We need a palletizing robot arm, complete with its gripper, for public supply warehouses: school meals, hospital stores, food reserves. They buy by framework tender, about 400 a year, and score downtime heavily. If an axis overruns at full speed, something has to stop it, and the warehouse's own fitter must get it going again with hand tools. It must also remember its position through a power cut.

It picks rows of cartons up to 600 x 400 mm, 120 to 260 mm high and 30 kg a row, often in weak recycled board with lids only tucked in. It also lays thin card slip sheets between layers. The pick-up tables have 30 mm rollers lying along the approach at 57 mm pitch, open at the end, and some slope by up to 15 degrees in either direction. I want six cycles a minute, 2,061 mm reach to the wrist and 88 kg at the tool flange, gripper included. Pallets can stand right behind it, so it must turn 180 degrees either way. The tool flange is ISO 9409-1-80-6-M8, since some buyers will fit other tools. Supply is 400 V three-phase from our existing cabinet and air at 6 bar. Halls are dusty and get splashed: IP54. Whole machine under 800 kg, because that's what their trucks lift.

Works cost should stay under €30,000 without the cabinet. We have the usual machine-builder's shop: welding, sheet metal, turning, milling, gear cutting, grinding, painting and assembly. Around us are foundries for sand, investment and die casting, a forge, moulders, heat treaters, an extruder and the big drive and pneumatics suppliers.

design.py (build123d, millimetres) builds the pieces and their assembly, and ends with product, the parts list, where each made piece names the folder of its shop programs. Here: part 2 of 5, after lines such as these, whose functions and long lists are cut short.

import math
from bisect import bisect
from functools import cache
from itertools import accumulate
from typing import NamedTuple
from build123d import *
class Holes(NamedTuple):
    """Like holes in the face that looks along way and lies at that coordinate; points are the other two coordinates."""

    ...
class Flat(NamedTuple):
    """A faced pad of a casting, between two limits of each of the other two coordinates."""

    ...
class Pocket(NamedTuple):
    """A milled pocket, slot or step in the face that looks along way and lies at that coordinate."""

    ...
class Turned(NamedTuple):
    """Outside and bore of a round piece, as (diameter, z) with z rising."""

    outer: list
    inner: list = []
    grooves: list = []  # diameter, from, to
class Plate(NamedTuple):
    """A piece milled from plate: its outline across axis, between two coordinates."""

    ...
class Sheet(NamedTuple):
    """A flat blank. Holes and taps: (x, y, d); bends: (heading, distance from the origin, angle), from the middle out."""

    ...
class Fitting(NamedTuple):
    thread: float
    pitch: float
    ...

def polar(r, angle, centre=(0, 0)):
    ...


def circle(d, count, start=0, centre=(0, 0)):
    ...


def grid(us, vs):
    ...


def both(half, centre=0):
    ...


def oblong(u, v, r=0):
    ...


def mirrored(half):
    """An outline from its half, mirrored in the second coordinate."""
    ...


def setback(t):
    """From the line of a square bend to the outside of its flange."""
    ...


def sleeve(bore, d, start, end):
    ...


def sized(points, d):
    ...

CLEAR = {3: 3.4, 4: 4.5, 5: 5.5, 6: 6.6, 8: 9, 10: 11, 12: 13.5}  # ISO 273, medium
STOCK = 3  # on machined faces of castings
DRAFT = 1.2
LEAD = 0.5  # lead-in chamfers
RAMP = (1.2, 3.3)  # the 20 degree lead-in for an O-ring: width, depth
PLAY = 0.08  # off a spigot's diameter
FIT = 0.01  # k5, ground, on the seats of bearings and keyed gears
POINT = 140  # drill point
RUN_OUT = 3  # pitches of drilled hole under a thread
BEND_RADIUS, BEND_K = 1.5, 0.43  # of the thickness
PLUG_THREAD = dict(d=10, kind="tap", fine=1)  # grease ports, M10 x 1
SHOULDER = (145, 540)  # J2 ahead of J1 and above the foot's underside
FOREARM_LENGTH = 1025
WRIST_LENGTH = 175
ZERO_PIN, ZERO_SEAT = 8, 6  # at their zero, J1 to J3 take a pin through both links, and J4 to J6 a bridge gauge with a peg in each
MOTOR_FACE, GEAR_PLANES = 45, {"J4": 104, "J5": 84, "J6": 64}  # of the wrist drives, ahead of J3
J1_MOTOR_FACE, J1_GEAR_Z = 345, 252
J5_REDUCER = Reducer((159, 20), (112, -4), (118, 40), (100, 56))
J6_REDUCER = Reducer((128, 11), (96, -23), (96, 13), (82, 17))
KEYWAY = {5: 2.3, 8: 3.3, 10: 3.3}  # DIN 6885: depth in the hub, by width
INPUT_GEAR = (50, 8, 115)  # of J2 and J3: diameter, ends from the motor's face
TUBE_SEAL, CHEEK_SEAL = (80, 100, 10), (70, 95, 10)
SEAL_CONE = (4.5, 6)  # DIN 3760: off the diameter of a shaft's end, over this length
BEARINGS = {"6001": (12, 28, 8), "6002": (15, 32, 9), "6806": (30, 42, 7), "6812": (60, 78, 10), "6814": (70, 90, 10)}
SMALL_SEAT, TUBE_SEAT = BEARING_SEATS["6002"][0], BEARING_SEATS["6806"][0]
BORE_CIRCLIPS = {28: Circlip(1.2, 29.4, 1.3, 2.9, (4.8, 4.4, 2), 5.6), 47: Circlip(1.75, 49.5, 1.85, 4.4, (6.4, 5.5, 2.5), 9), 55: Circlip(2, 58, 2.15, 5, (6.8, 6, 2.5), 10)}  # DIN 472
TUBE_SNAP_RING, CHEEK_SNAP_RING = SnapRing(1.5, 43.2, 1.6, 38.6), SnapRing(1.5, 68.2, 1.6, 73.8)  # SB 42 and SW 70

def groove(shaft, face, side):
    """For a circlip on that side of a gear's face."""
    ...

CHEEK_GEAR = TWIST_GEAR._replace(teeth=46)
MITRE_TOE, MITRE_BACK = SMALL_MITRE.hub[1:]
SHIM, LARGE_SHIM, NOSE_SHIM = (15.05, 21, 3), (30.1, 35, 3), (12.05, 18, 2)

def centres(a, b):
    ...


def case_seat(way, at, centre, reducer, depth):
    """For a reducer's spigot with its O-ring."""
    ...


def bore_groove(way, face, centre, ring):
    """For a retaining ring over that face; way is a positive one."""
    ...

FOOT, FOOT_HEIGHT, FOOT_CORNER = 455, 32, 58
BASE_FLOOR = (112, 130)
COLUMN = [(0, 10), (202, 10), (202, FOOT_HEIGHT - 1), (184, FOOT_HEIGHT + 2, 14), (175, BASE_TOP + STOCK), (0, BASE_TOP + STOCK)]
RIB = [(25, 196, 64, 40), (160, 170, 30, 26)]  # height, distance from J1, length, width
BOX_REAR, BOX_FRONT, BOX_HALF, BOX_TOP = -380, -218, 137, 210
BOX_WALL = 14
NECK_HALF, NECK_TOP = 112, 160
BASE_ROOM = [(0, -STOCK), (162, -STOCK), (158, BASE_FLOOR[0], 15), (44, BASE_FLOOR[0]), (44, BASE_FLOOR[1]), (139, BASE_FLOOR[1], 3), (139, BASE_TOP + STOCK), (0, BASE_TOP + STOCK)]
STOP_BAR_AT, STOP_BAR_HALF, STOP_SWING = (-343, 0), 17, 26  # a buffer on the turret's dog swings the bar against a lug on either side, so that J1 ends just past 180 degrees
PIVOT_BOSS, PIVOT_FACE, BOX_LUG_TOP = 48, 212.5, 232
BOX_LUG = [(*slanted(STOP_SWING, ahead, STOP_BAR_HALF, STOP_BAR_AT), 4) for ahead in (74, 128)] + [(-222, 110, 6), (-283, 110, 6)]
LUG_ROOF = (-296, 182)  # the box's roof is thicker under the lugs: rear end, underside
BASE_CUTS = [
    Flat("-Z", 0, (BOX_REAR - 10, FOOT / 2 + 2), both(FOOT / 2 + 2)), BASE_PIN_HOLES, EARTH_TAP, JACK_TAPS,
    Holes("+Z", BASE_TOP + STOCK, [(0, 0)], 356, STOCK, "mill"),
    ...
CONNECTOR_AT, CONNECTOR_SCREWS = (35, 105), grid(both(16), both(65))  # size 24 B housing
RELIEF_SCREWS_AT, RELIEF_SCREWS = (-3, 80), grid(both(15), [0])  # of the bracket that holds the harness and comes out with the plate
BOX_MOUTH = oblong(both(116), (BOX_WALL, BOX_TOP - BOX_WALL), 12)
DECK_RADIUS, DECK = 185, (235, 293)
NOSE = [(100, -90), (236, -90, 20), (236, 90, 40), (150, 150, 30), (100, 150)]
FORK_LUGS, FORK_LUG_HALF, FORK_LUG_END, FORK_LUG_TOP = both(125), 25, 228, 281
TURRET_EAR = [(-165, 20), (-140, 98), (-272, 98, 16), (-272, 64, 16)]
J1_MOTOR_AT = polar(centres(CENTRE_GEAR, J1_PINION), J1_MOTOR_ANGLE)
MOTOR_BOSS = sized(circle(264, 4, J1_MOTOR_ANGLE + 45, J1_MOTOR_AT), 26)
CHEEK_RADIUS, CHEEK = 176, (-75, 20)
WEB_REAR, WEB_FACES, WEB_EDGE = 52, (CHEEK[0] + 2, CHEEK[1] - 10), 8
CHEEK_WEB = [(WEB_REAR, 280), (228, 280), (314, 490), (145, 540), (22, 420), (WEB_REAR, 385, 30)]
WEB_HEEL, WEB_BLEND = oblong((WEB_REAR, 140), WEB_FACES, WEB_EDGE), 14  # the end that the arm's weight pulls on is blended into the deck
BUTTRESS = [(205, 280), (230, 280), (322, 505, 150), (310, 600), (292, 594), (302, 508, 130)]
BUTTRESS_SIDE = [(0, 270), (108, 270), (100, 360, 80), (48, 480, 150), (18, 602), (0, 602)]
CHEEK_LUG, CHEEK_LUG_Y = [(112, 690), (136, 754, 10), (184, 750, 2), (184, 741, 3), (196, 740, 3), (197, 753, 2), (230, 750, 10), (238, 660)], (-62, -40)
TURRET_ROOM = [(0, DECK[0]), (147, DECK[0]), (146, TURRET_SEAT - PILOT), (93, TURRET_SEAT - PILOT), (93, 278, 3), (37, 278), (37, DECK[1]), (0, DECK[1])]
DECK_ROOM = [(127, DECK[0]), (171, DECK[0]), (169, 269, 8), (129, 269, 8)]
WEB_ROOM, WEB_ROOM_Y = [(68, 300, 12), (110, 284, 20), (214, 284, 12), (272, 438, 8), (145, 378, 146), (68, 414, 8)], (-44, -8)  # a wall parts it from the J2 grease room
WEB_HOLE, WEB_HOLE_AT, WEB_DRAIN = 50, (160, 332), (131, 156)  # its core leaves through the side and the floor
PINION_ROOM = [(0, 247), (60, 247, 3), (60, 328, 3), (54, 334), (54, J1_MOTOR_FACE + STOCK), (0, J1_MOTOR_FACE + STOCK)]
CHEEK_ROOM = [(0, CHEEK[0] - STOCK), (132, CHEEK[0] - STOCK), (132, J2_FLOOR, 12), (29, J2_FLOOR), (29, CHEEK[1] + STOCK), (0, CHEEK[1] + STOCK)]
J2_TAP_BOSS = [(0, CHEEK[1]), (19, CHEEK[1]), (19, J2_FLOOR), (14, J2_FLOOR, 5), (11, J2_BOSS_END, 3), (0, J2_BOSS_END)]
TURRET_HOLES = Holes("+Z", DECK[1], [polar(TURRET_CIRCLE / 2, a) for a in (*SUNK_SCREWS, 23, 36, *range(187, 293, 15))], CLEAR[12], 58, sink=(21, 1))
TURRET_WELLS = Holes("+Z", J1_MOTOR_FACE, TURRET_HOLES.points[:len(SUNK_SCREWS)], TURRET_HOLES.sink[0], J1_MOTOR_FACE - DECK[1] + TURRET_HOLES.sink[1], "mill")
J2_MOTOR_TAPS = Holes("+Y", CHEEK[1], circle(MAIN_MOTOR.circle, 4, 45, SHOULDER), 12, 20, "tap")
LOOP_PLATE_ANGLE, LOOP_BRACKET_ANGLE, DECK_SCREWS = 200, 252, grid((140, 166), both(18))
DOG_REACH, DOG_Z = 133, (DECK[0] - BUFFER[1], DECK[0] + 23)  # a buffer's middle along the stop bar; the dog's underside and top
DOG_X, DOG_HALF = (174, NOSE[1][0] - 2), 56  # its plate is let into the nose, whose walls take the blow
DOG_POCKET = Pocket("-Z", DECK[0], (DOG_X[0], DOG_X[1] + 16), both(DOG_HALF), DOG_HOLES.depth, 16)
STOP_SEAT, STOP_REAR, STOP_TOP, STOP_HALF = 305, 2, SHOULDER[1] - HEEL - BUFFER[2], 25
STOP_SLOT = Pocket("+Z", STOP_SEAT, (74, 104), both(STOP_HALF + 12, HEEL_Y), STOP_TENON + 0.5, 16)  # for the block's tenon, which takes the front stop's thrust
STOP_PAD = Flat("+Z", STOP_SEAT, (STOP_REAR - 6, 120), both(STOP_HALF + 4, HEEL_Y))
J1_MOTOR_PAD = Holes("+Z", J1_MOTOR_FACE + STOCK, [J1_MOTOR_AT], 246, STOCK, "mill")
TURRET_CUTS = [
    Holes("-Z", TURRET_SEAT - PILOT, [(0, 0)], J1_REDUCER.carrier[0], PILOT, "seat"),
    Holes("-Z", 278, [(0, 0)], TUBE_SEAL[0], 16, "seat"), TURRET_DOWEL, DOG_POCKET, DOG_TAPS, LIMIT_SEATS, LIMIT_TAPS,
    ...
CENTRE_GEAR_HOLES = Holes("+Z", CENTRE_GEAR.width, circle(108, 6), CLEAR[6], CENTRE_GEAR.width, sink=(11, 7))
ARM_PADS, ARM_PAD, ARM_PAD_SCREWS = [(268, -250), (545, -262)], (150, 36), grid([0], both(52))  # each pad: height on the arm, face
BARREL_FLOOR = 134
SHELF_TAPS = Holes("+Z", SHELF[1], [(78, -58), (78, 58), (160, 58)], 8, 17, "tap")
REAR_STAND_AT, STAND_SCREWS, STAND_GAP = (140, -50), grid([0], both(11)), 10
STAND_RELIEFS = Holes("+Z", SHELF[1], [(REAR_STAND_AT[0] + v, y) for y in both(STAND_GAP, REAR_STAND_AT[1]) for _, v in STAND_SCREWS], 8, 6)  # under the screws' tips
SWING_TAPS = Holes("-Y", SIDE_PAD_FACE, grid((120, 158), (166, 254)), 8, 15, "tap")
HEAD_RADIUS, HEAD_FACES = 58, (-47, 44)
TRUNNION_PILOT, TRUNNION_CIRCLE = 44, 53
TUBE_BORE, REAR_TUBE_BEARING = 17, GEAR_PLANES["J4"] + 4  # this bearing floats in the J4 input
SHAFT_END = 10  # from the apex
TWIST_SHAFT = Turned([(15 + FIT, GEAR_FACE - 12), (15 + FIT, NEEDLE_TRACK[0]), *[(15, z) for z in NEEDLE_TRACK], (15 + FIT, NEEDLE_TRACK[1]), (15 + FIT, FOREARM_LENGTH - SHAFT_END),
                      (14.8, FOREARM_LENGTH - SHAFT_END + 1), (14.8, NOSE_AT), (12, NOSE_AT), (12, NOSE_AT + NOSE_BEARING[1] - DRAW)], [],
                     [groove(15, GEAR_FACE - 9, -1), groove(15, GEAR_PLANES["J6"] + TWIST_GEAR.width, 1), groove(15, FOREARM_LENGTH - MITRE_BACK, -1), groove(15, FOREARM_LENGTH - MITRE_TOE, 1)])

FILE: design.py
TWIST_SHAFT_KEYS = (GEAR_PLANES["J6"] + 7, FOREARM_LENGTH - 20)
TWIST_SHAFT_TAP, NOSE_WASHER = Holes("+Z", TWIST_SHAFT.outer[-1][1], [(0, 0)], 5, 12, "tap"), (5.3, 15, 1.2)
BEND_SPACER, ROLL_SPACER = sleeve(30.1, 35, 0, 6), sleeve(60.1, 66, 0, 6)

# ---------------------------------------------------------------- wrist
RING, RING_FACES = (82, 98), (-76, -50)
CROSS_SHAFT_X = centres(CHEEK_GEAR, CHEEK_GEAR)
WRIST_CHEEK, WRIST_CHEEK_FACES = oblong((-60, 151), both(58), 22), (46, 90)
CHEEK_PAD, CHEEK_PAD_Y = oblong((-65, -52), both(13), 2), (53, 76)
CHEEK_FLOOR, CHEEK_SHOULDER = 68, WRIST_CHEEK_FACES[0] + CHEEK_SEAL[2]
NOSE_FACE = WRIST_LENGTH - 12 - J6_REDUCER.carrier[1]
WRIST_NOSE = [(0, 88), (28, 88), (66, 119, 8), (66, NOSE_FACE + STOCK), (0, NOSE_FACE + STOCK)]
WRIST_BRIDGE = mirrored([(44, -86), (NOSE_FACE - 1, -40, 10)])
TRUNNION_BEARINGS, CROSS_BEARINGS = (30, 59), (30, 53)  # of the first and the second cross shaft: inner faces, from the centre plane
CROSS_SEAT, CROSS_CLIP_FACE = 47, CROSS_BEARINGS[1] + BEARINGS["6002"][2]  # the second goes in through this bore with its mitre gear on, and a circlip takes the thrust
CROSS_SHAFT = Turned([(15 + FIT, SHAFT_END), (15 + FIT, CHEEK_FLOOR + 20)], [], [groove(15, MITRE_TOE, -1), groove(15, CHEEK_FLOOR + SHIM[2] + CHEEK_GEAR.width, 1)])
CROSS_SHAFT_KEYS = (20, CHEEK_FLOOR + 10)
PULLER_TAP = TWIST_SHAFT_TAP._replace(at=CROSS_SHAFT.outer[-1][1])


def cross_bore(bearings, end):
    """A seat from each end, for the bearings of a cross shaft."""
    shoulders = bearings[0] + BEARINGS["6002"][2], bearings[1]
    return [(SMALL_SEAT, bearings[0]), (SMALL_SEAT, shoulders[0]), (28, shoulders[0]), (28, shoulders[1]), (SMALL_SEAT, shoulders[1]), (SMALL_SEAT, end)]


JOURNAL, CHEEK_BEARING_AT, TRUNNION_END = BEARINGS["6814"][0], CHEEK_FLOOR - BEARINGS["6814"][2], CHEEK_FLOOR + 2  # the bearing is held on the trunnion and floats in the cheek
TRUNNION = Turned([(TRUNNION_PILOT - 2 * FIT, TRUNNION_BEARINGS[0]), (TRUNNION_PILOT - 2 * FIT, HEAD_FACES[1]), (JOURNAL - SEAL_CONE[0], HEAD_FACES[1]), (JOURNAL + FIT, HEAD_FACES[1] + SEAL_CONE[1]),
                   (JOURNAL + FIT, CHEEK_FLOOR), (JOURNAL + 6, CHEEK_FLOOR), (JOURNAL + 6, TRUNNION_END)],
                  cross_bore(TRUNNION_BEARINGS, TRUNNION_END), [(CHEEK_SNAP_RING.groove, CHEEK_BEARING_AT - CHEEK_SNAP_RING.slot, CHEEK_BEARING_AT)])
TRUNNION_HOLES = Holes("+Z", TRUNNION_END, circle(TRUNNION_CIRCLE, 6), CLEAR[5], 27, sink=(9.5, 11))
BEARING_SPACER = Turned([(CROSS_SEAT + FIT, CROSS_BEARINGS[0]), (CROSS_SEAT + FIT, CROSS_CLIP_FACE)], cross_bore(CROSS_BEARINGS, CROSS_CLIP_FACE))  # it houses both bearings
GEAR_SPACER = sleeve(15.1, 20, CROSS_CLIP_FACE, CHEEK_FLOOR)
RING_CIRCLE = 179
RING_TAPS = Holes("-Y", RING_FACES[0], circle(RING_CIRCLE, 12, 15), 8, 23, "tap")
RING_DOWELS = Holes("-Y", RING_FACES[0], [polar(RING_CIRCLE / 2, a) for a in (150, 180)], 8, 10, "ream")
CHEEK_TAPS = Holes("+Y", WRIST_CHEEK_FACES[1], grid((-46, 46, 137), both(45)), 5, 12, "tap")
J6_CASE_TAPS = Holes("+X", NOSE_FACE, circle(114, 8, 22.5), 6, 21, "tap")
J6_GREASE = Holes("-Y", RING_FACES[0] + 1, [(110, 0)], depth=12, sink=(16, 1), **PLUG_THREAD)
J6_OUTLET = Holes("-Z", -WRIST_NOSE[2][0], J6_GREASE.points, depth=45, sink=(16, 22), **PLUG_THREAD)
RING_ZERO_SEAT = Holes("+Z", RING[1], [(0, sum(RING_FACES) / 2)], ZERO_SEAT, 8, "ream")
WRIST_CUTS = [
    Holes("-Y", RING_FACES[0] - STOCK, [(0, 0)], 2 * RING[1] + 2, STOCK, "mill"), Holes("-Y", RING_FACES[0], [(0, 0)], 2 * RING[0], RING_FACES[1] - RING_FACES[0] + 1, "seat"),
    RING_TAPS, RING_DOWELS, J6_GREASE, Holes("-Y", J6_GREASE.at, J6_GREASE.points, 6, 54),
    Flat("+Y", WRIST_CHEEK_FACES[1], (-61, 152), both(59)), Holes("+Y", CHEEK_FLOOR, [(0, 0)], BEARINGS["6814"][1] + LEAD, 2 * LEAD, "mill"),
    Holes("-Y", WRIST_CHEEK_FACES[0], [(0, 0)], *CHEEK_SEAL[1:], "seat"), Holes("-Y", CHEEK_SHOULDER, [(0, 0)], BEARINGS["6814"][1], CHEEK_FLOOR - CHEEK_SHOULDER + 1, "seat"),
    Holes("+Y", CHEEK_FLOOR, [(CROSS_SHAFT_X, 0)], CROSS_SEAT, CHEEK_FLOOR - CROSS_BEARINGS[0], "seat"), Holes("+Y", CROSS_BEARINGS[0], [(CROSS_SHAFT_X, 0)], CROSS_SEAT - 3, 6, "mill"), CHEEK_TAPS,
    bore_groove("+Y", CROSS_CLIP_FACE, (CROSS_SHAFT_X, 0), BORE_CIRCLIPS[CROSS_SEAT]),
    Holes("+X", NOSE_FACE + 6, [(0, 0)], 134, 6, "mill"), case_seat("+X", NOSE_FACE, (0, 0), J6_REDUCER, 24), J6_CASE_TAPS,
    J6_OUTLET, Holes("-Z", J6_OUTLET.at, [(NOSE_FACE - 9, 0)], ZERO_SEAT, 8, "ream"), RING_ZERO_SEAT,
]
COVER_SEAT = J5_REDUCER.carrier[1] - HEAD_FACES[0]
COVER_TOP = 118
COVER_SPIGOT = (2 * RING[0] - PLAY, 72)  # it centres the wrist on J5: diameter, end
WRIST_COVER = Turned([COVER_SPIGOT, (COVER_SPIGOT[0], 76), (2 * RING[1], 76), (2 * RING[1], 86), (112, 115), (108, 115), (108, COVER_TOP)],
                     [(156, COVER_SPIGOT[1]), (156, 76), (124, 76), (124, 92), (100, 92), (100, COVER_SEAT), (0, COVER_SEAT)])
COVER_RIM_HOLES = Holes("+Z", 98, RING_TAPS.points, CLEAR[8], 22, sink=(14, 15))
COVER_DOWELS = COVER_RIM_HOLES._replace(points=RING_DOWELS.points, d=RING_DOWELS.d, depth=23, kind="ream")
COVER_HUB_HOLES = Holes("+Z", COVER_TOP, circle(86, 16), CLEAR[6], 15, sink=(11, 6))
COVER_GREASE = Holes("+Z", COVER_TOP, [(-14, 14)], depth=18, **PLUG_THREAD)  # feeds through the carrier
CHEEK_TOP = WRIST_CHEEK_FACES[1] + 8
CHEEK_COVER_HOLES = Holes("+Y", CHEEK_TOP, CHEEK_TAPS.points, CLEAR[5], 8, sink=(10, 2))
CHEEK_GREASE = Holes("+Y", CHEEK_TOP, grid((-25, CROSS_SHAFT_X + 25), [0]), depth=11, **PLUG_THREAD)
CHEEK_COVER = Plate("Y", (WRIST_CHEEK_FACES[1], CHEEK_TOP), WRIST_CHEEK, [CHEEK_COVER_HOLES, CHEEK_GREASE])
TOOL_FLANGE = Turned([(100, -15), (100, 0)], [(82, -15), (82, -12), (24, -12), (24, -6), (50, -6), (50, 0)])  # ISO 9409-1-80-6-M8
FLANGE_TAPS = Holes("+Z", 0, circle(80, 6, 30), 8, 15, "tap")
FLANGE_PIN = Holes("+Z", 0, [(40, 0)], 8, 16, "ream")
FLANGE_ZERO_SEAT = Holes("-X", -50, [(0, -6)], ZERO_SEAT, 6, "ream")
FLANGE_HOLES = Holes("+Z", 0, circle(65, 12, 15), CLEAR[6], 12, sink=(11, 6.5))

# ---------------------------------------------------------------- harness and conduit brackets
HARNESS, CONDUIT = 48, 56
SADDLE_SCREWS, SADDLE_WIDTH, SADDLE_T = both(39), 18, 1.5
CLINCH_HOLE = 6.4  # for a self-clinching nut M5
CLAMP_SCREWS, CLAMP_HEIGHT, CLAMP_FOOT, CLAMP_WIDTH = both(51), 46, 20, 44
LOWER_SADDLE, UPPER_SADDLE = (88, 0), (126, 0)  # in the flats
LOOP_CLIP, BRACKET_CLIP, SWING_CLIP = (229, 0), (431, 0), (388, -76)  # their screws, in the flats
RELIEF_SADDLE = (250, 0)
RELIEF_BRACKET = Sheet(6, mirrored([(-26, -14, 4), (205, -14, 20), (238, -48, 5), (262, -48, 5)]), sized(RELIEF_SCREWS, CLEAR[6]), sized(grid(RELIEF_SADDLE[:1], SADDLE_SCREWS), 5), [(0, 46, 90)])
LOOP_PLATE = Sheet(5, mirrored([(128, -42, 6), (215, -72, 20), (288, -52, 10)]), sized(DECK_SCREWS, CLEAR[8]), [(*LOOP_CLIP, 5)])
LOOP_BRACKET = Sheet(6, mirrored([(128, -30, 6), (365, -30, 4), (365, -64, 6), (412, -64, 6), (442, -14, 6)]), sized(DECK_SCREWS, CLEAR[8]) + sized(grid([388], (-48, -26, 26, 48)), 6),
                     [(*BRACKET_CLIP, 5)], [(0, 322, 90)])
LOWER_ARM_PLATE = Sheet(3, oblong((-18, 196), both(82), 4), sized(ARM_PAD_SCREWS, CLEAR[8]) + sized(grid([178], both(58)), 6) + sized(grid(LOWER_SADDLE[:1], SADDLE_SCREWS), CLINCH_HOLE), [],
                        [(0, 22, 60), (0, 50, -60)])
UPPER_ARM_PLATE = Sheet(3, oblong((-66, 156), both(82), 4), sized(ARM_PAD_SCREWS, CLEAR[8]) + sized(grid((112, 138), both(60)), 6) + sized(grid(UPPER_SADDLE[:1], SADDLE_SCREWS), CLINCH_HOLE), [],
                        [(0, 52, 30), (0, 76, -30), (180, 46, -45)])
SWING_AT, SWING_ANGLE = (140, 210), -28
SWING_SCREWS = [polar(z - SWING_AT[1], 90 - SWING_ANGLE, polar(x - SWING_AT[0], -SWING_ANGLE)) for x, z in SWING_TAPS.points]
SWING_BRACKET = Sheet(6, [(-56, 36, 6), (-2, -66, 6), (56, -36, 6), (60, -28, 6), (335, -28, 3), (335, -128, 6), (402, -98, 6), (402, -56, 10), (366, 28, 6), (22, 28, 6), (2, 66, 6)],
                      sized(SWING_SCREWS, CLEAR[8]) + sized(grid([348], (-8, 10)), 6), [(*SWING_CLIP, 5)], [(0, 150, 90), (0, 316, 90)])
GUARD = Sheet(5, [(-13, -12, 4), (43, -12, 4), (43, 54, 6), (95, 58, 20), (128, 46, 4), (142, 72, 4), (100, 92, 30), (-30, 88, 4), (-30, 54, 4), (-13, 54, 3)],
              sized([(0, 0), (30, 0)], CLEAR[8]), [], [(90, 20, 20), (90, 44, -20)])
GUIDES_AT, GUIDE_SCREWS = [(-20, -40), (-88, -40)], grid([0], both(16))
GUIDE_HOLES = [(x + v, y) for x, y in GUIDES_AT for _, v in GUIDE_SCREWS]
DRESS_PLATE = Sheet(6, oblong((-124, 172), both(86), 8), sized(SHELF_TAPS.points, CLEAR[8]) + sized(GUIDE_HOLES, CLEAR[5]), sized(STAND_RELIEFS.points, 6))
LONG_GUIDE, SHORT_GUIDE = [Sheet(6, mirrored([(-12, -30, 4), (225, -30, 10), (end, -14, 6)]), [(72, 0, 28), (end - 12, 0, 8)], sized(GUIDE_SCREWS, 5), [(0, 28, 90), (0, 168, 45), (0, 200, 45)]) for end in (330, 262)]
STAND_BENDS = (19, 183)
STAND_TOP = CLAMP_SCREWS[1] - STAND_GAP + STAND_BENDS[1] - STAND_BENDS[0] + 4 - 2 * setback(4)  # the clamp's screw, in the flat
CONDUIT_STAND = Sheet(4, oblong((-8.5, 212), both(20), 3), sized(STAND_SCREWS, CLEAR[6]) + [(STAND_TOP, 0, CLEAR[8])], [], [(0, STAND_BENDS[0], 90), (0, STAND_BENDS[1], -90)])

# ---------------------------------------------------------------- gripper: origin on the tool flange, x along the tines, z up
TOP = (-170, -155)
ADAPTER_FOOT, ADAPTER_SPIGOT, ADAPTER_CIRCLE = (186, TOP[1] + 12), (120, TOP[1] - 4), 164  # the gripper comes off this flange in one piece
ADAPTER = Turned([(ADAPTER_SPIGOT[0] - PLAY, ADAPTER_SPIGOT[1]), (ADAPTER_SPIGOT[0] - PLAY, TOP[1]), (ADAPTER_FOOT[0], TOP[1]), ADAPTER_FOOT, (136, ADAPTER_FOOT[1]), (130, ADAPTER_FOOT[1] + 3),
                  (130, 0), (50 - PLAY, 0), (50 - PLAY, 5)], [(30, ADAPTER_SPIGOT[1]), (30, 5)])
ADAPTER_CASTING = [(0, ADAPTER_SPIGOT[1] - STOCK), (63, ADAPTER_SPIGOT[1] - STOCK), (64, TOP[1] - STOCK), (96.5, TOP[1] - STOCK), (96, ADAPTER_FOOT[1] + STOCK), (70.5, ADAPTER_FOOT[1] + STOCK, 4),
                   (67.5, STOCK), (30, STOCK, 2), (28, 5 + STOCK), (0, 5 + STOCK)]
ADAPTER_ROOF = -17
ADAPTER_ROOM = [(0, ADAPTER_SPIGOT[1] - STOCK), (51, ADAPTER_SPIGOT[1] - STOCK), (51, ADAPTER_ROOF, 3), (0, ADAPTER_ROOF)]
ADAPTER_FLAT = Flat("-Y", -62, both(22), (-132, 2))
ADAPTER_HOLES = Holes("+Z", 0, FLANGE_TAPS.points, CLEAR[8], -ADAPTER_ROOF)
ADAPTER_SPOTS = Holes("-Z", ADAPTER_ROOF, FLANGE_TAPS.points, 15, 2, "mill")
ADAPTER_TAPS = Holes("+Z", TOP[1], [polar(ADAPTER_CIRCLE / 2, side * a) for side in (-1, 1) for a in (30, 75, 105, 150)], 8, 18, "tap")
FOOT_HOLES = Holes("-Z", TOP[1], ADAPTER_TAPS.points, CLEAR[8], ADAPTER_FOOT[1] - TOP[1])
FOOT_DOWEL = Holes("-Z", TOP[1], [(ADAPTER_CIRCLE / 2, 0)], 8, FOOT_HOLES.depth + 1, "ream")
ADAPTER_SIDE_TAPS = Holes("-Y", ADAPTER_FLAT.at, grid([0], (-110, -75)), 8, 16, "tap")
ADAPTER_CUTS = [ADAPTER_HOLES, FLANGE_PIN._replace(depth=1 - ADAPTER_ROOF), FOOT_HOLES, FOOT_DOWEL, ADAPTER_FLAT, ADAPTER_SIDE_TAPS]
TOOL_CLAMP_AT = (-160, 5)
TOOL_BRACKET = Sheet(5, [(22, -128, 8), (22, -58, 8), (-92, 28, 10), (-224, 28, 8), (-224, -18, 8), (-140, -18, 15), (-60, -128, 15)],
                     sized(ADAPTER_SIDE_TAPS.points + [(TOOL_CLAMP_AT[0] + u, TOOL_CLAMP_AT[1]) for u in CLAMP_SCREWS], CLEAR[8]) + [(-66, -70, 30)])
RAIL_Y, RAIL_X, RAIL_LENGTH, RAIL_HOLES = 170, -298, 440, range(-180, 181, 60)  # size 20 profile rail
RAIL_SECTION = [(10, 0), (10, 8), (7.3, 10), (7.3, 12), (10, 14), (10, 17.5)]
CARRIAGES_X, CARRIAGE_WIDTH, CARRIAGE_HEIGHT, CARRIAGE_SCREWS = (-450, -371), 44, 30, grid(both(18), both(16))
GUIDE_SEAT, GUIDE_PLAY = 2, {-1: 0.02, 1: 1}  # the right rail and its carriages are pushed to the inner shoulders of their milled seats; the left ones are set from them
RAIL_SEATS = [Pocket("-Z", TOP[0], (RAIL_X - RAIL_LENGTH / 2 - 16, RAIL_X + RAIL_LENGTH / 2 + 9),
                     tuple(sorted(side * (RAIL_Y + v) for v in (-RAIL_SECTION[0][0] - play, RAIL_SECTION[0][0] + GUIDE_PLAY[1]))), GUIDE_SEAT, 16) for side, play in GUIDE_PLAY.items()]
FORK_STROKE, PAD_STROKE, CUP_STROKE = 250, 200, 100
FORK_CYLINDER, FORK_CYLINDER_SCREWS = (-498, -62), grid((-486, -74), both(22))
SLIDER_X, SLIDER_FACE, SLIDER_SCREWS = -405, TOP[0] - 30, grid(both(35), both(15))
DRIVER_HALF, DRIVER_PLAY = 56, 0.2  # the slider's driver pushes on the ends of a window in the carriage plate, and is free across and in height
DRIVER = Sheet(6, mirrored([(-DRIVER_HALF, -8, 20), (-50, -25, 4), (50, -25, 4), (DRIVER_HALF, -8, 20)]), sized(SLIDER_SCREWS, CLEAR[5]))
PAD_AT = (92, 171)
PAD_BODY, PAD_BODY_Z, PAD_PLATE_Z = (120, 54), (-245, 22), (-267, -253)
PAD_RODS, PAD_SCREWS, TRAY_SCREWS = both(43), grid(both(27), (-130, -70)), grid(both(26), both(14))

MOUNT_Y = (PAD_AT[1] - PAD_BODY[1] / 2 - 20, PAD_AT[1] - PAD_BODY[1] / 2)
MOUNT_TAPS = Holes("-Z", TOP[1], grid(both(45), [sum(MOUNT_Y) / 2]), 8, 18, "tap")
CYLINDER_MOUNT = Plate("Y", MOUNT_Y, oblong(both(60), (TOP[1], -52), 2), [Holes("+Y", MOUNT_Y[1], PAD_SCREWS, 6, 13, "tap"), MOUNT_TAPS])
TINE_COUNT, TINE_PITCH, TINE_Z, TINE_LENGTH, TINE_SOCKET = 12, 57, -610, 340, 15  # drawn back, the tips lie inside the stripper plate
TINES_Y = [TINE_PITCH * (k - (TINE_COUNT - 1) / 2) for k in range(TINE_COUNT)]
TINE = Turned([(16 - PLAY, 0), (16 - PLAY, TINE_SOCKET), (16, TINE_SOCKET + 1), (16, TINE_LENGTH - 12), (8, TINE_LENGTH)])
TINE_TAP = Holes("-Z", 0, [(0, 0)], 8, 18, "tap")
STRIPPER_X, STRIPPER_SCREWS = -70, grid([-40], (-180, -70, 70, 180))  # its rear face
VALVES_AT, VALVE_SCREWS = (-245, 33), grid([0], both(105))
MODULE_AT, MODULE_SCREWS = (-326, 25), grid([0], both(98))
VALVE_PLATE_TAPS = Holes("+Z", TOP[1], grid((-335, -212), (-118, 170)), 5, 8.5, "tap")
VALVE_TAPS = Holes("+Z", TOP[1], [(at[0] + u, at[1] + v) for at, screws in ((VALVES_AT, VALVE_SCREWS), (MODULE_AT, MODULE_SCREWS)) for u, v in screws], 5, 10, "tap")
VALVE_PLATE = Sheet(3, oblong((-346, -200), (-165, 186), 4), sized(VALVE_PLATE_TAPS.points + VALVE_TAPS.points, CLEAR[5]), [], [(270, 143, 90)])
CHAIN, CHAIN_PITCH, CHAIN_END, CHAIN_END_SCREWS = 36, 30, (40, 44), grid([0], both(28))  # its end pieces: length, width
CHAIN_ENDS_X, CHAIN_FOOT_Y, CHAIN_FOOT_SCREWS, CHAIN_END_AT = (-170, -465), 188, grid([0], both(15)), (72, 0)  # on the top plate and under the carriage plate
CHAIN_BRACKET = Sheet(4, oblong((-7, 108), both(22), 3), sized(CHAIN_FOOT_SCREWS, CLEAR[5]), [(CHAIN_END_AT[0] + v, 0, 5) for _, v in CHAIN_END_SCREWS], [(0, 21, 90)])
STANDING_CHAIN_TAPS, MOVING_CHAIN_TAPS = [[(x + v, CHAIN_FOOT_Y) for _, v in CHAIN_FOOT_SCREWS] for x in CHAIN_ENDS_X]
CARTON_SENSOR, CARTON_SENSOR_AT = Fitting(12, 1, 5, 17, 12, 40, 0), (385, -85)  # it looks through the stripper plate
TOP_MOUNT_HOLES = Holes("-Z", TOP[0], [(PAD_AT[0] + x, side * y) for side in (-1, 1) for x, y in MOUNT_TAPS.points], CLEAR[8], 15)
HOSE_HOLES = Holes("-Z", TOP[0], grid([-112], both(88)), 80, 15, "mill")
TOP_PLATE = Plate("Z", TOP, mirrored([(-500, -132, 9), (-524, -132, 3), (-524, -200, 3), (26, -200, 3), (26, -MOUNT_Y[1] + 1, 9), (156, -MOUNT_Y[1] + 1, 3)]), [
    ADAPTER_TAPS, Holes("+Z", TOP[1], [(0, 0)], ADAPTER_SPIGOT[0], 5, "seat"), FOOT_DOWEL._replace(way="+Z", depth=9), Holes("+Z", TOP[1], STANDING_CHAIN_TAPS, 5, 10, "tap"),
    TOP_MOUNT_HOLES, HOSE_HOLES, *RAIL_SEATS, Holes("-Z", TOP[0] + GUIDE_SEAT, grid([RAIL_X + x for x in RAIL_HOLES], both(RAIL_Y)), 5, 15, "tap"),
    Holes("-Z", TOP[0], FORK_CYLINDER_SCREWS, 5, 17, "tap"), Holes("-Z", TOP[0], STRIPPER_SCREWS, 8, 18, "tap"), VALVE_PLATE_TAPS, VALVE_TAPS],
    [oblong((-470, -342), both(21, y), 20.9) for y in both(92)])
SLED_TOP = TOP[0] - CARRIAGE_HEIGHT + 2 * GUIDE_SEAT
SLED = (SLED_TOP - 15, SLED_TOP)
LEG_Y, LEG_T, LEG_X = 172.5, 15, -447
BLOCK_SIZE, BLOCK_SCREWS = (65, 40, 60), grid(both(16), [-37.5])  # from the leg's middle
LEG_SCREWS = grid(both(18), (SLED[0] - 14, SLED[0] - 46))
SLED_HOLES = Holes("-Z", SLED[0], [(x + u, y + v) for x, y in grid(CARRIAGES_X, both(RAIL_Y)) for u, v in CARRIAGE_SCREWS], CLEAR[5], 15, sink=(10, 6))
CARRIAGE_SEATS = [Pocket("+Z", SLED_TOP, (-500, -321), tuple(sorted(side * y for y in (RAIL_Y - CARRIAGE_WIDTH / 2 - play, 200))), GUIDE_SEAT, 16) for side, play in GUIDE_PLAY.items()]
CARRIAGE_PLATE = Plate("Z", SLED, oblong((-488, -333), both(196), 3), [SLED_HOLES, *CARRIAGE_SEATS, Holes("-Z", SLED[0], MOVING_CHAIN_TAPS, 5, 15, "tap"),
                       Holes("-Z", SLED[0], [(LEG_X + u, side * (LEG_Y + v)) for side in (-1, 1) for u, v in BLOCK_SCREWS], 8, 18, "tap")],
                       [oblong((-462, -358), both(36, y), 15) for y in both(80)] + [oblong(both(DRIVER_HALF + DRIVER_PLAY, SLIDER_X), both(28), 9)])
BLOCK_HOLES = Holes("-Z", SLED[0] - BLOCK_SIZE[2], BLOCK_SCREWS, CLEAR[8], BLOCK_SIZE[2], sink=(15, 12))
BLOCK_TAPS = Holes("+Y", -LEG_T / 2, LEG_SCREWS, 8, 17, "tap")
CROSSBAR_X, CROSSBAR_HALF, CROSSBAR_Z = (-425, -390), 330, both(15, TINE_Z)
LEG_FOOT_SCREWS = (-416, -399)
FORK_LEG = Plate("Y", both(LEG_T / 2), [(-481, SLED[0], 2), (-481, -295, 30), (-436, CROSSBAR_Z[1], 2), (CROSSBAR_X[1], CROSSBAR_Z[1], 2), (-411, -295, 30), (-413, SLED[0], 2)], [
    Holes("+Y", LEG_T / 2, [(LEG_X + u, z) for u, z in LEG_SCREWS], CLEAR[8], LEG_T), Holes("+Y", LEG_T / 2, [(-440, -360)], 32, LEG_T, "mill"),
    Holes("+Y", LEG_T / 2, grid([-436], (-520, -440)), 4, 17, "tap"), Holes("-Z", CROSSBAR_Z[1], grid(LEG_FOOT_SCREWS, [0]), 8, 18, "tap")])
TINE_HOLES = Holes("+X", CROSSBAR_X[1], grid(TINES_Y, [TINE_Z]), CLEAR[8], 35, sink=(16, TINE_SOCKET))
TINE_HEAD_SEATS = Holes("-X", CROSSBAR_X[0], TINE_HOLES.points, 15, 9, "mill")  # the rear suction cups pass close behind
CROSSBAR_HOLES = Holes("-Z", CROSSBAR_Z[0], grid(LEG_FOOT_SCREWS, both(LEG_Y)), CLEAR[8], 30)
CUP_BODY, CUP_AXIS, CUP_Z, CUP_SCREWS = (40, 36, 150), 22, -555, grid([14], (35, 115))  # width, depth, length; rod from the mounting face; lower end
REAR_CUP_X = -450
TRAY_SIZE, TRAY_RIM, TRAY_WINDOWS = (290, 330), 22, grid(both(86), both(88))  # between the bend lines
FOAM, FOAM_WAVE = (296, 336, 24), (37, 14)  # wave: length, height


def stripper_blank(t=6, half=345, top_half=200, shoulder=135, depth=462, lip=34, foot=35, notch=(36, 40)):
    """x runs down from the top plate, y across."""
    line = setback(t)
    outline = mirrored([(notch[1], -notch[0], 5), (line - foot, -notch[0], 3), (line - foot, -top_half, 3), (24, -top_half, 5), (shoulder, 16 - half, 3), (shoulder, -half - lip, 3), (depth, -half - lip, 3)])
    holes = [(TOP[0] - TINE_Z, y, 19) for y in TINES_Y] + [(2 * line - (x - STRIPPER_X), y, CLEAR[8]) for x, y in STRIPPER_SCREWS]
    return Sheet(t, outline, holes, [(TOP[0] - CUP_Z - z, -u, 4) for u, z in CUP_SCREWS] + [(*CARTON_SENSOR_AT, *CARTON_SENSOR[:2])], [(180, -line, 90), (90, half, -90), (270, half, -90)])


def tray_blank(t=3, relief=6):
    (a, b), rim = (s / 2 for s in TRAY_SIZE), TRAY_RIM
    half = [(-a - rim, relief - b, 2), (relief - a, relief - b, 1), (relief - a, -b - rim, 2), (a - relief, -b - rim, 2), (a - relief, relief - b, 1), (a + rim, relief - b, 2)]
    return Sheet(t, mirrored(half), sized(TRAY_WINDOWS, 48) + sized(TRAY_SCREWS, CLEAR[6]), [], [(0, a, 90), (180, a, 90), (90, b, 90), (270, b, 90)])


STRIPPER, TRAY = stripper_blank(), tray_blank()

# ---------------------------------------------------------------- faces of bought units
J1_HUB_TAPS = Holes("+Z", 0, CENTRE_GEAR_HOLES.points, 6, 14, "tap")
J4_INPUT = Turned([(60 + FIT, GEAR_PLANES["J4"] - 5), (60 + FIT, BARREL_FLOOR), (66, BARREL_FLOOR), (66, BARREL_FLOOR + 6), (60, BARREL_FLOOR + 6), (60, 270)],
                  [(BEARINGS["6806"][1], GEAR_PLANES["J4"] - 5), (BEARINGS["6806"][1], REAR_TUBE_BEARING + 9), (43, REAR_TUBE_BEARING + 10), (43, 270)], [groove(60, GEAR_PLANES["J4"], -1)])
INPUT_GEAR_HOLE = Holes("+Z", INPUT_GEAR[2], [(0, 0)], CLEAR[10], 35, sink=(17.5, 11))
CHAIN_END_HOLES = Holes("+Z", 6, CHAIN_END_SCREWS, CLEAR[5], 6)
CONNECTOR_HOLES = Holes("+Z", 5, CONNECTOR_SCREWS, CLEAR[4], 5)
SADDLE_HOLES = Holes("+Z", SADDLE_T, grid([0], SADDLE_SCREWS), CLEAR[5], SADDLE_T)
CLIP_HOLE, CLIP_EYE = Holes("+Z", 2 * SADDLE_T, [(0, 0)], CLEAR[5], 2 * SADDLE_T), (SADDLE_SCREWS[1], HARNESS / 2 + 3)
CLAMP_HOLES = Holes("+Z", CLAMP_FOOT, grid([0], CLAMP_SCREWS), CLEAR[8], CLAMP_FOOT)
RAIL_SCREWS = Holes("+Z", RAIL_SECTION[-1][1], grid(RAIL_HOLES, [0]), 6, 18, sink=(9.5, 8.5))
CARRIAGE_TAPS = Holes("+Z", CARRIAGE_HEIGHT, CARRIAGE_SCREWS, 5, 7, "tap")
FORK_CYLINDER_HOLES = Holes("-Z", TOP[0] - 21, FORK_CYLINDER_SCREWS, CLEAR[5], 21, sink=(9.5, 6))
SLIDER_TAPS = Holes("-Z", SLIDER_FACE, [(SLIDER_X + x, y) for x, y in SLIDER_SCREWS], 5, 8.8, "tap")
PAD_HOLES = Holes("+Y", PAD_BODY[1] / 2, PAD_SCREWS, CLEAR[6], PAD_BODY[1], sink=(11, 9))
PAD_COVER, PAD_COVER_AT, PAD_SIDE_HOLES = 40, (0, -52), Holes("+Y", PAD_BODY[1] / 2, grid(both(20), [-30]), 8, 6)
TRAY_TAPS = Holes("-Z", PAD_PLATE_Z[0], TRAY_SCREWS, 6, 14, "tap")
CUP_HOLES = Holes("-Y", CUP_AXIS - CUP_BODY[1], CUP_SCREWS, CLEAR[4], CUP_BODY[1], sink=(7.5, 2))
LARGE_FITTING, SMALL_FITTING = Fitting(9.73, 0.907, 6, 13, 11.8, 19, 4.5), Fitting(5, 0.8, 4, 12, 11.8, 19, 2.5)  # G1/8 and M5, for 6 mm tube
FORK_PORTS = Holes("-Y", -32, grid((-99, -83), [TOP[0] - 10.5]), LARGE_FITTING.thread, 8, "port", fine=LARGE_FITTING.pitch)
PAD_PORTS, CUP_PORTS = [[Holes(way, at, grid([0], heights), fitting.thread, fitting.depth + 2, "port", fine=fitting.pitch) for way, at in zip(("-X", "+X"), both(body[0] / 2))]
                        for body, heights, fitting in ((PAD_BODY, (-130, -5), LARGE_FITTING), (CUP_BODY, (15, 135), SMALL_FITTING))]  # on both sides; the spare pair comes plugged
CUP_BARB = (-18, -17)  # the end of a suction cup's side inlet
SUPPLY_PORTS, VACUUM_PORTS, PORT_HEIGHT = grid(both(8), [-123]), grid([48], (17, 35, 53)), 10  # their mouths, on the valve terminal
VALVE_HOLES, VALVE_STATIONS = Holes("+Z", 20, VALVE_SCREWS, CLEAR[5], 20), range(-78, 79, 26)  # the last one feeds the ejector
MODULE_HOLES, MODULE_PORTS = Holes("+Z", 10, MODULE_SCREWS, CLEAR[5], 10), range(-76, 77, 19)


# ---------------------------------------------------------------- features
def vector(way):
    return Vector(*[float(way[0] + "1") * (axis == way[1]) for axis in "XYZ"])


def point(axis, at, uv=(0, 0)):
    return Vector(*{"X": (at, *uv), "Y": (uv[0], at, uv[1]), "Z": (*uv, at)}[axis])


def across(axis, at=0):
    """The sketch plane across an axis; its own x and y are the other two coordinates."""
    return {"X": Plane.YZ.offset(at), "Y": Plane.XZ.offset(-at), "Z": Plane.XY.offset(at)}[axis]


def facing(way, at, uv=(0, 0)):
    """A place on a face, with z along way."""
    return Plane(origin=point(way[1], at, uv), x_dir=(0, 0, 1) if way[1] == "X" else (1, 0, 0), z_dir=vector(way)).location


def corners(outline):
    """For each corner (u, v, radius): where its rounding starts and ends, and the radius, positive in a left turn."""
    out = []
    for before, here, after in zip(outline[-1:] + outline[:-1], outline, outline[1:] + outline[:1]):
        at, radius = Vector(here[:2]), here[2] if len(here) > 2 else 0
        come, go = (at - Vector(before[:2])).normalized(), (Vector(after[:2]) - at).normalized()
        swing = math.atan2(come.cross(go).Z, come.dot(go))
        back = radius * math.tan(abs(swing) / 2)
        out.append((at - come * back, at + go * back, math.copysign(radius, swing)))
    return out


def figure(outline):
    turns = corners(outline)
    with BuildSketch() as sketch:
        with BuildLine():
            for (start, end, radius), (following, _, _) in zip(turns, turns[1:] + turns[:1]):
                if radius:
                    RadiusArc(start, end, -radius)
                Line(end, following)
        make_face()
    return sketch.sketch.face()


def slab(axis, span, outline, edge=0, draft=0, mode=Mode.ADD):
    """Extrudes an outline from one coordinate to another; edge rounds the far end."""
    way = ("+" if span[1] > span[0] else "-") + axis
    with BuildPart() as solid:
        extrude(across(axis, span[0]) * figure(outline), abs(span[1] - span[0]), dir=vector(way))
        if draft:
            walls = [f for f in solid.faces() if abs(f.normal_at().dot(vector(way))) < 0.5]
            add(solid.part.solid().draft(walls, Plane(facing(way, span[0])), draft), mode=Mode.REPLACE)
        if edge:
            fillet(solid.faces().sort_by(Axis((0, 0, 0), vector(way)))[-1].edges(), edge)
    add(solid.part, mode=mode)


def block(xs, ys, zs, radius=0, mode=Mode.ADD):
    slab("Z", zs, oblong(xs, ys, radius), mode=mode)


def spin(profile, axis="Z", centre=(0, 0), mode=Mode.ADD):
    """Revolves a profile of (radius, coordinate along the axis, corner radius)."""
    with BuildPart() as solid:
        revolve(Plane.XZ * figure(profile), Axis.Z)
    add(facing("+" + axis, 0, centre) * solid.part, mode=mode)


def boss(d, span, axis="Z", centre=(0, 0), bore=0, mode=Mode.ADD):
    spin([(bore / 2, span[0]), (d / 2, span[0]), (d / 2, span[1]), (bore / 2, span[1])], axis, centre, mode)


def tip(d):
    return d / 2 / math.tan(math.radians(POINT / 2))


def pilot_drill(holes):
    """Diameter and full depth of the drill that goes first."""
    if holes.kind == "tap":
        return round(holes.d - holes.pitch + 0.01, 1), holes.depth + RUN_OUT * holes.pitch
    return (holes.d - 0.2, holes.depth + 2) if holes.kind == "ream" else (holes.d, holes.depth)


def hole_profile(holes):
    r, (sink, sunk) = holes.d / 2, holes.sink
    if holes.kind in ("mill", "seat", "groove", "port"):
        wide, deep = RAMP if holes.ramp else (LEAD, LEAD)
        mouth = [(r + wide, 0), (r, -deep)] if holes.kind == "seat" else [(r, 0)]
        return [(0, 0), *mouth, (r, -holes.depth), (0, -holes.depth)]
    drill, deep = pilot_drill(holes)
    mouth = [(sink / 2, STOCK), (sink / 2, -sunk), (r, -sunk)] if sink else [(r, STOCK)]
    step = [(r, -holes.depth), (drill / 2, -holes.depth)] if drill < holes.d else []
    return [(0, STOCK), *mouth, *step, (drill / 2, -deep), (0, -deep - tip(drill))]


def machine(*cuts):
    """Takes faces, seats and holes out of the part that is being built."""
    for cut in cuts:
        if isinstance(cut, Flat):
            slab(cut.way[1], (cut.at, cut.at + float(cut.way[0] + "1") * (STOCK + 1)), oblong(cut.u, cut.v), mode=Mode.SUBTRACT)
            continue
        if isinstance(cut, Pocket):
            slab(cut.way[1], (cut.at, cut.at - float(cut.way[0] + "1") * cut.depth), cut.outline, mode=Mode.SUBTRACT)
            continue
        with BuildPart() as tool:
            spin(hole_profile(cut))
        with Locations(*[facing(cut.way, cut.at, p) for p in cut.points]):
            add(tool.part, mode=Mode.SUBTRACT)


def casting(outside, core, cuts):
    with BuildPart() as part:
        add(outside)
        add(core, mode=Mode.SUBTRACT)
        machine(*cuts)
    return part.part


def chamfered(steps, side):
    """A turned outside (side 1) or bore (side -1), with its square outer corners broken."""
    path = [(steps[0][0] - side * 9, steps[0][1]), *steps, (steps[-1][0] - side * 9, steps[-1][1])]
    out = []
    for (d0, z0), (d, z), (d1, z1) in zip(path, path[1:], path[2:]):
        if z0 == z and d1 == d and side * (d - d0) > 3 * LEAD:
            out += [(d - side * 2 * LEAD, z), (d, z + LEAD)]
        elif d0 == d and z1 == z and side * (d - d1) > 3 * LEAD:
            out += [(d, z - LEAD), (d - side * 2 * LEAD, z)]
        else:
            out.append((d, z))
    return out


def lathe(shape):
    ends = shape.outer[0][1], shape.outer[-1][1]
    bore = chamfered(shape.inner, -1) if shape.inner else [(0, ends[0])]
    bore += [(0, ends[1])] * (bore[-1][1] < ends[1])
    spin([(d / 2, z) for d, z in chamfered(shape.outer, 1) + bore[::-1]])
    for d, *span in shape.grooves:
        boss(d + 10, span, bore=d, mode=Mode.SUBTRACT)


def turned(shape, *cuts):
    with BuildPart() as part:
        lathe(shape)
        machine(*cuts)
    return part.part


def milled(plate):
    with BuildPart() as part:
        slab(plate.axis, plate.span, plate.outline)
        for window in plate.windows:
            slab(plate.axis, plate.span, window, mode=Mode.SUBTRACT)
        machine(*plate.holes)
    return part.part


def allowance(sheet, angle):
    return math.radians(abs(angle)) * (BEND_RADIUS + BEND_K) * sheet.t


def fold(sheet, x, y):
    """What the bends do to the flat at that point."""
    place = Location()
    for heading, at, angle in sheet.bends:
        if Vector(x, y).dot(Vector(polar(1, heading))) > at + 1e-6:
            half, pivot = allowance(sheet, angle) / 2, sheet.t * (1 + BEND_RADIUS if angle > 0 else -BEND_RADIUS)
            place *= Rot(0, 0, heading) * Pos(at - half, 0, pivot) * Rot(0, -angle, 0) * Pos(-at - half, 0, -pivot) * Rot(0, 0, -heading)
    return place


def on_sheet(sheet, at, under=False):
    """The place of a point of the flat on the bent piece, with z out of the sheet."""
    return fold(sheet, *at[:2]) * (Pos(*at[:2], 0) * Rot(180, 0, 0) if under else Pos(*at[:2], sheet.t))


def folded(sheet, far=2000):
    with BuildSketch() as flat:
        add(figure(sheet.outline))
        for window in sheet.windows:
            add(figure(window), mode=Mode.SUBTRACT)
        for x, y, d, *_ in sheet.holes + sheet.taps:
            with Locations((x, y)):
                Circle(d / 2, mode=Mode.SUBTRACT)
    zones = [Rot(0, 0, heading) * figure(oblong(both(allowance(sheet, angle) / 2, at), both(far))) for heading, at, angle in sheet.bends]
    with BuildPart() as part:
        for leg in (flat.sketch - zones if zones else flat.sketch).faces():
            extrude(fold(sheet, leg.center().X, leg.center().Y) * leg, sheet.t, dir=Plane(fold(sheet, leg.center().X, leg.center().Y)).z_dir)
        for zone, (heading, at, angle) in zip(zones, sheet.bends):
            hinge = Axis((0, 0, sheet.t * (1 + BEND_RADIUS if angle > 0 else -BEND_RADIUS)), (0, -angle, 0))
            for strip in (flat.sketch & zone).faces():
                ys = [v.Y for v in (Rot(0, 0, -heading) * strip).vertices()]
                place = fold(sheet, *polar(sum(ys) / len(ys), heading + 90, polar(at, heading))) * Rot(0, 0, heading) * Pos(at - allowance(sheet, angle) / 2, 0, 0)
                revolve(place * (Plane.YZ * figure(oblong((min(ys), max(ys)), (0, sheet.t)))), hinge.located(place), abs(angle))
    return part.part


def section(x, y0, y1, z0, z1, n, mid):
    """A full, drafted oval across X: y0 to y1 wide at the parting mid, z0 to z1 high; n is 2 for an ellipse, 6 for nearly square."""
    y, half, edges = (y0 + y1) / 2, (y1 - y0) / 2, []
    for high in (z1 - mid, z0 - mid):
        lean = math.tan(math.radians(DRAFT)) * abs(high)
        turns = [k * math.pi / 400 for k in range(401)]
        rise = [abs(math.sin(t)) ** (2 / n) if 0 < k < 400 else 0 for k, t in enumerate(turns)]
        fine = [Vector(x, y + (half - lean * r) * math.copysign(abs(math.cos(t)) ** (2 / n), math.cos(t)), mid + high * r) for t, r in zip(turns, rise)]
        run = [0, *accumulate((b - a).length for a, b in zip(fine, fine[1:]))]
        spots = [(bisect(run, s := run[-1] * k / 20) - 1, s) for k in range(1, 20)]
        points = [fine[0], *(fine[i] + (fine[i + 1] - fine[i]) * ((s - run[i]) / (run[i + 1] - run[i])) for i, s in spots), fine[-1]]
        ways = [Vector(0, -lean, way * high).normalized() * (run[-1] / 20) for way in (1, -1)]
        edges.append(Edge.make_spline(points, ways, parameters=list(range(21)), scale=False))
    return Wire(edges)


def row_at(rows, x):
    """The row at x, on curves that pass through the given rows and never overshoot them."""
    rates = [[(v - u) / (b[0] - a[0]) for u, v in zip(a, b)] for a, b in zip(rows, rows[1:])]
    slopes = [rates[0], *([2 * p * q / (p + q) if p * q > 0 else 0 for p, q in zip(a, b)] for a, b in zip(rates, rates[1:])), rates[-1]]
    k = min(bisect([r[0] for r in rows], x), len(rows) - 1) - 1
    h = rows[k + 1][0] - rows[k][0]
    t = (x - rows[k][0]) / h
    return [(1 + 2 * t) * (1 - t) ** 2 * a + t * (1 - t) ** 2 * h * p + t * t * (3 - 2 * t) * b + t * t * (t - 1) * h * q for a, b, p, q in zip(rows[k], rows[k + 1], slopes[k], slopes[k + 1])]


def flow(rows, plane=Plane.XY, wall=0, span=None, count=20):
    """Lofts a link through its rows; with wall, the room inside it."""
    start, end = span or (rows[0][0], rows[-1][0])
    even = [row_at(rows, start + (end - start) * k / count) for k in range(count + 1)]
    add(Solid.make_loft([plane * section(x, y0 + wall, y1 - wall, z0 + wall, z1 - wall, n, mid) for x, y0, y1, z0, z1, n, mid in even]))


def flank(gear, teeth, backlash, steps=4):
    """(radius, half angle of the tooth) from root to tip, of a 20 degree involute."""
    pitch, pressure = gear.module * teeth / 2, math.radians(20)
    base, root, top = pitch * math.cos(pressure), pitch - 1.25 * gear.module, pitch + gear.module
    roll = lambda r: math.tan(a := math.acos(min(base / r, 1))) - a
    radii = [root + (top - root) * k / steps for k in range(steps + 1)]
    return [(r, math.degrees((math.pi / 2 - backlash) / teeth + roll(pitch) - roll(r))) for r in radii]


def keyway_reach(gear):
    return gear.bore / 2 + KEYWAY[gear.key]


def keyed_bore(gear, span):
    spin([(0, span[0]), *[(d / 2, z) for d, z in chamfered([(gear.bore, z) for z in span], -1)], (0, span[1])], mode=Mode.SUBTRACT)
    if gear.key:
        block((-keyway_reach(gear) * gear.paired, keyway_reach(gear)), both(gear.key / 2), span, mode=Mode.SUBTRACT)


def key_spans(shape, key, places):
    """Each keyseat from end to end; one that comes close to an end of the shaft runs out there."""
    half, ends = (key.length + key.width * key.square) / 2, (shape.outer[0][1], shape.outer[-1][1])
    return [tuple(z + side * (half + key.width * (side * (end - z) < half + 0.9)) for side, end in zip((-1, 1), ends)) for z in places]


def key_seats(shape, key, places, paired):
    r = round(shape.outer[0][0]) / 2
    for span in key_spans(shape, key, places):
        for side in (1, -1)[:1 + paired]:
            slab("X", (side * (r - key.seat), side * (r + 1)), oblong(both(key.width / 2), span, key.width / 2 - 0.01), mode=Mode.SUBTRACT)


def fitted_key(d, width, span):
    """The key that a bought shaft comes with."""
    block((d / 2 - 4, d / 2 + KEYWAY[width] - 0.3), both(width / 2 - 0.01), span)


# ---------------------------------------------------------------- castings
@cache
def base_outside():
    with BuildPart() as part:
        slab("Z", (-STOCK, FOOT_HEIGHT), oblong(both(FOOT / 2), both(FOOT / 2), FOOT_CORNER), 5, DRAFT)
        spin(COLUMN)
        for angle in range(45, 360, 90):
            loft([Rot(0, 0, angle) * Pos(r, 0, z) * figure(oblong(both(length / 2), both(width / 2), width / 3)) for z, r, length, width in RIB])
        slab("Z", (-STOCK, NECK_TOP), oblong((BOX_FRONT - 20, -120), both(NECK_HALF), 12), 10, DRAFT)
        slab("Z", (-STOCK, BOX_TOP), oblong((BOX_REAR - 25, BOX_FRONT), both(BOX_HALF), 14), 5, DRAFT)
        block((BOX_REAR - 30, BOX_REAR - STOCK), both(FOOT), both(FOOT), mode=Mode.SUBTRACT)
        spin([(0, BOX_TOP - 1), (PIVOT_BOSS / 2 + 0.5, BOX_TOP - 1), (PIVOT_BOSS / 2, PIVOT_FACE + STOCK), (0, PIVOT_FACE + STOCK)], "Z", STOP_BAR_AT)
        for side in (-1, 1):
            slab("Z", (BOX_TOP, BOX_LUG_TOP), [(x, side * y, r) for x, y, r in BOX_LUG], 2, DRAFT)
    return part.part


@cache
def base_core():
    with BuildPart() as part:
        spin(BASE_ROOM)
        slab("X", (BOX_REAR - STOCK, BOX_FRONT - BOX_WALL), BOX_MOUTH, 8)
        block((LUG_ROOF[0], BOX_FRONT), both(BOX_HALF), (LUG_ROOF[1], BOX_TOP), mode=Mode.SUBTRACT)
        slab("X", (BOX_FRONT - 30, -100), oblong(both(NECK_HALF - 18), (BOX_WALL + 4, BASE_FLOOR[0] - 16), 15))
    return part.part


def make_base():
    return casting(base_outside(), base_core(), BASE_CUTS)


@cache
def turret_outside():
    with BuildPart() as buttress:
        slab("Y", (0, 120), BUTTRESS)
        slab("X", (150, 350), BUTTRESS_SIDE, mode=Mode.INTERSECT)
    with BuildPart() as part:
        spin([(0, DECK[0]), (DECK_RADIUS, DECK[0]), (DECK_RADIUS - 2, DECK[1], 8), (0, DECK[1])])
        slab("Z", (DECK[1], DECK[1] + 2 * WEB_BLEND), WEB_HEEL)
        fillet(part.faces().filter_by(Plane.XY).sort_by(Axis.Z)[1].inner_wires()[0].edges(), WEB_BLEND)
        slab("Z", DECK, NOSE, 7, DRAFT)
        slab("Z", (DECK[0], DOG_Z[1] - STOCK), oblong((DOG_X[0] + STOCK, DOG_POCKET.u[1]), both(DOG_HALF - STOCK), 8), 4, DRAFT, Mode.SUBTRACT)
        for x in FORK_LUGS:
            slab("Z", (DECK[0], FORK_LUG_TOP), oblong(both(FORK_LUG_HALF, x), both(FORK_LUG_END), 8), 4, DRAFT)
        slab("Z", (DECK[0], FORK_LUG_TOP), TURRET_EAR, 4, DRAFT)
        slab("Z", (DECK[0], STOP_SEAT + STOCK), oblong(STOP_PAD.u, STOP_PAD.v, 6), draft=DRAFT)
        slab("Z", (DECK[0], J1_MOTOR_FACE + STOCK), MOTOR_BOSS, draft=DRAFT)
        spin([(0, CHEEK[0] - STOCK), (CHEEK_RADIUS, CHEEK[0] - STOCK), (CHEEK_RADIUS - 2, CHEEK[1] - 6, 16), (128, CHEEK[1] - 6, 6), (122, CHEEK[1] + STOCK), (0, CHEEK[1] + STOCK)], "Y", SHOULDER)
        for y in WEB_FACES:
            slab("Y", (sum(CHEEK) / 2, y), CHEEK_WEB, WEB_EDGE)
        add(buttress.part)
        slab("Y", CHEEK_LUG_Y, CHEEK_LUG)
    return part.part


@cache
def turret_core():
    with BuildPart() as part:
        spin(DECK_ROOM)
        boss(2 * PINION_ROOM[1][0] + 24, DECK, centre=J1_MOTOR_AT, mode=Mode.SUBTRACT)
        block((DOG_X[0] - 16, DOG_X[1]), both(DOG_HALF + 20), DECK, 6, Mode.SUBTRACT)
        block((STOP_SLOT.u[0] - 36, STOP_SLOT.u[0]), (-DECK_RADIUS, 0), DECK, mode=Mode.SUBTRACT)  # a rib under the stop block
        slab("Y", WEB_ROOM_Y, WEB_ROOM)
        boss(WEB_HOLE, (WEB_ROOM_Y[1], CHEEK[1]), "Y", WEB_HOLE_AT)
        block(WEB_DRAIN, both(15, sum(WEB_ROOM_Y) / 2), DECK, 6)
        spin(TURRET_ROOM)
        spin(PINION_ROOM, "Z", J1_MOTOR_AT)
        spin(CHEEK_ROOM, "Y", SHOULDER)
        for at in J2_MOTOR_TAPS.points:
            spin(J2_TAP_BOSS, "Y", at, Mode.SUBTRACT)
    return part.part


def make_turret():
    return casting(turret_outside(), turret_core(), [J1_MOTOR_PAD, TURRET_HOLES, TURRET_WELLS, *TURRET_CUTS])
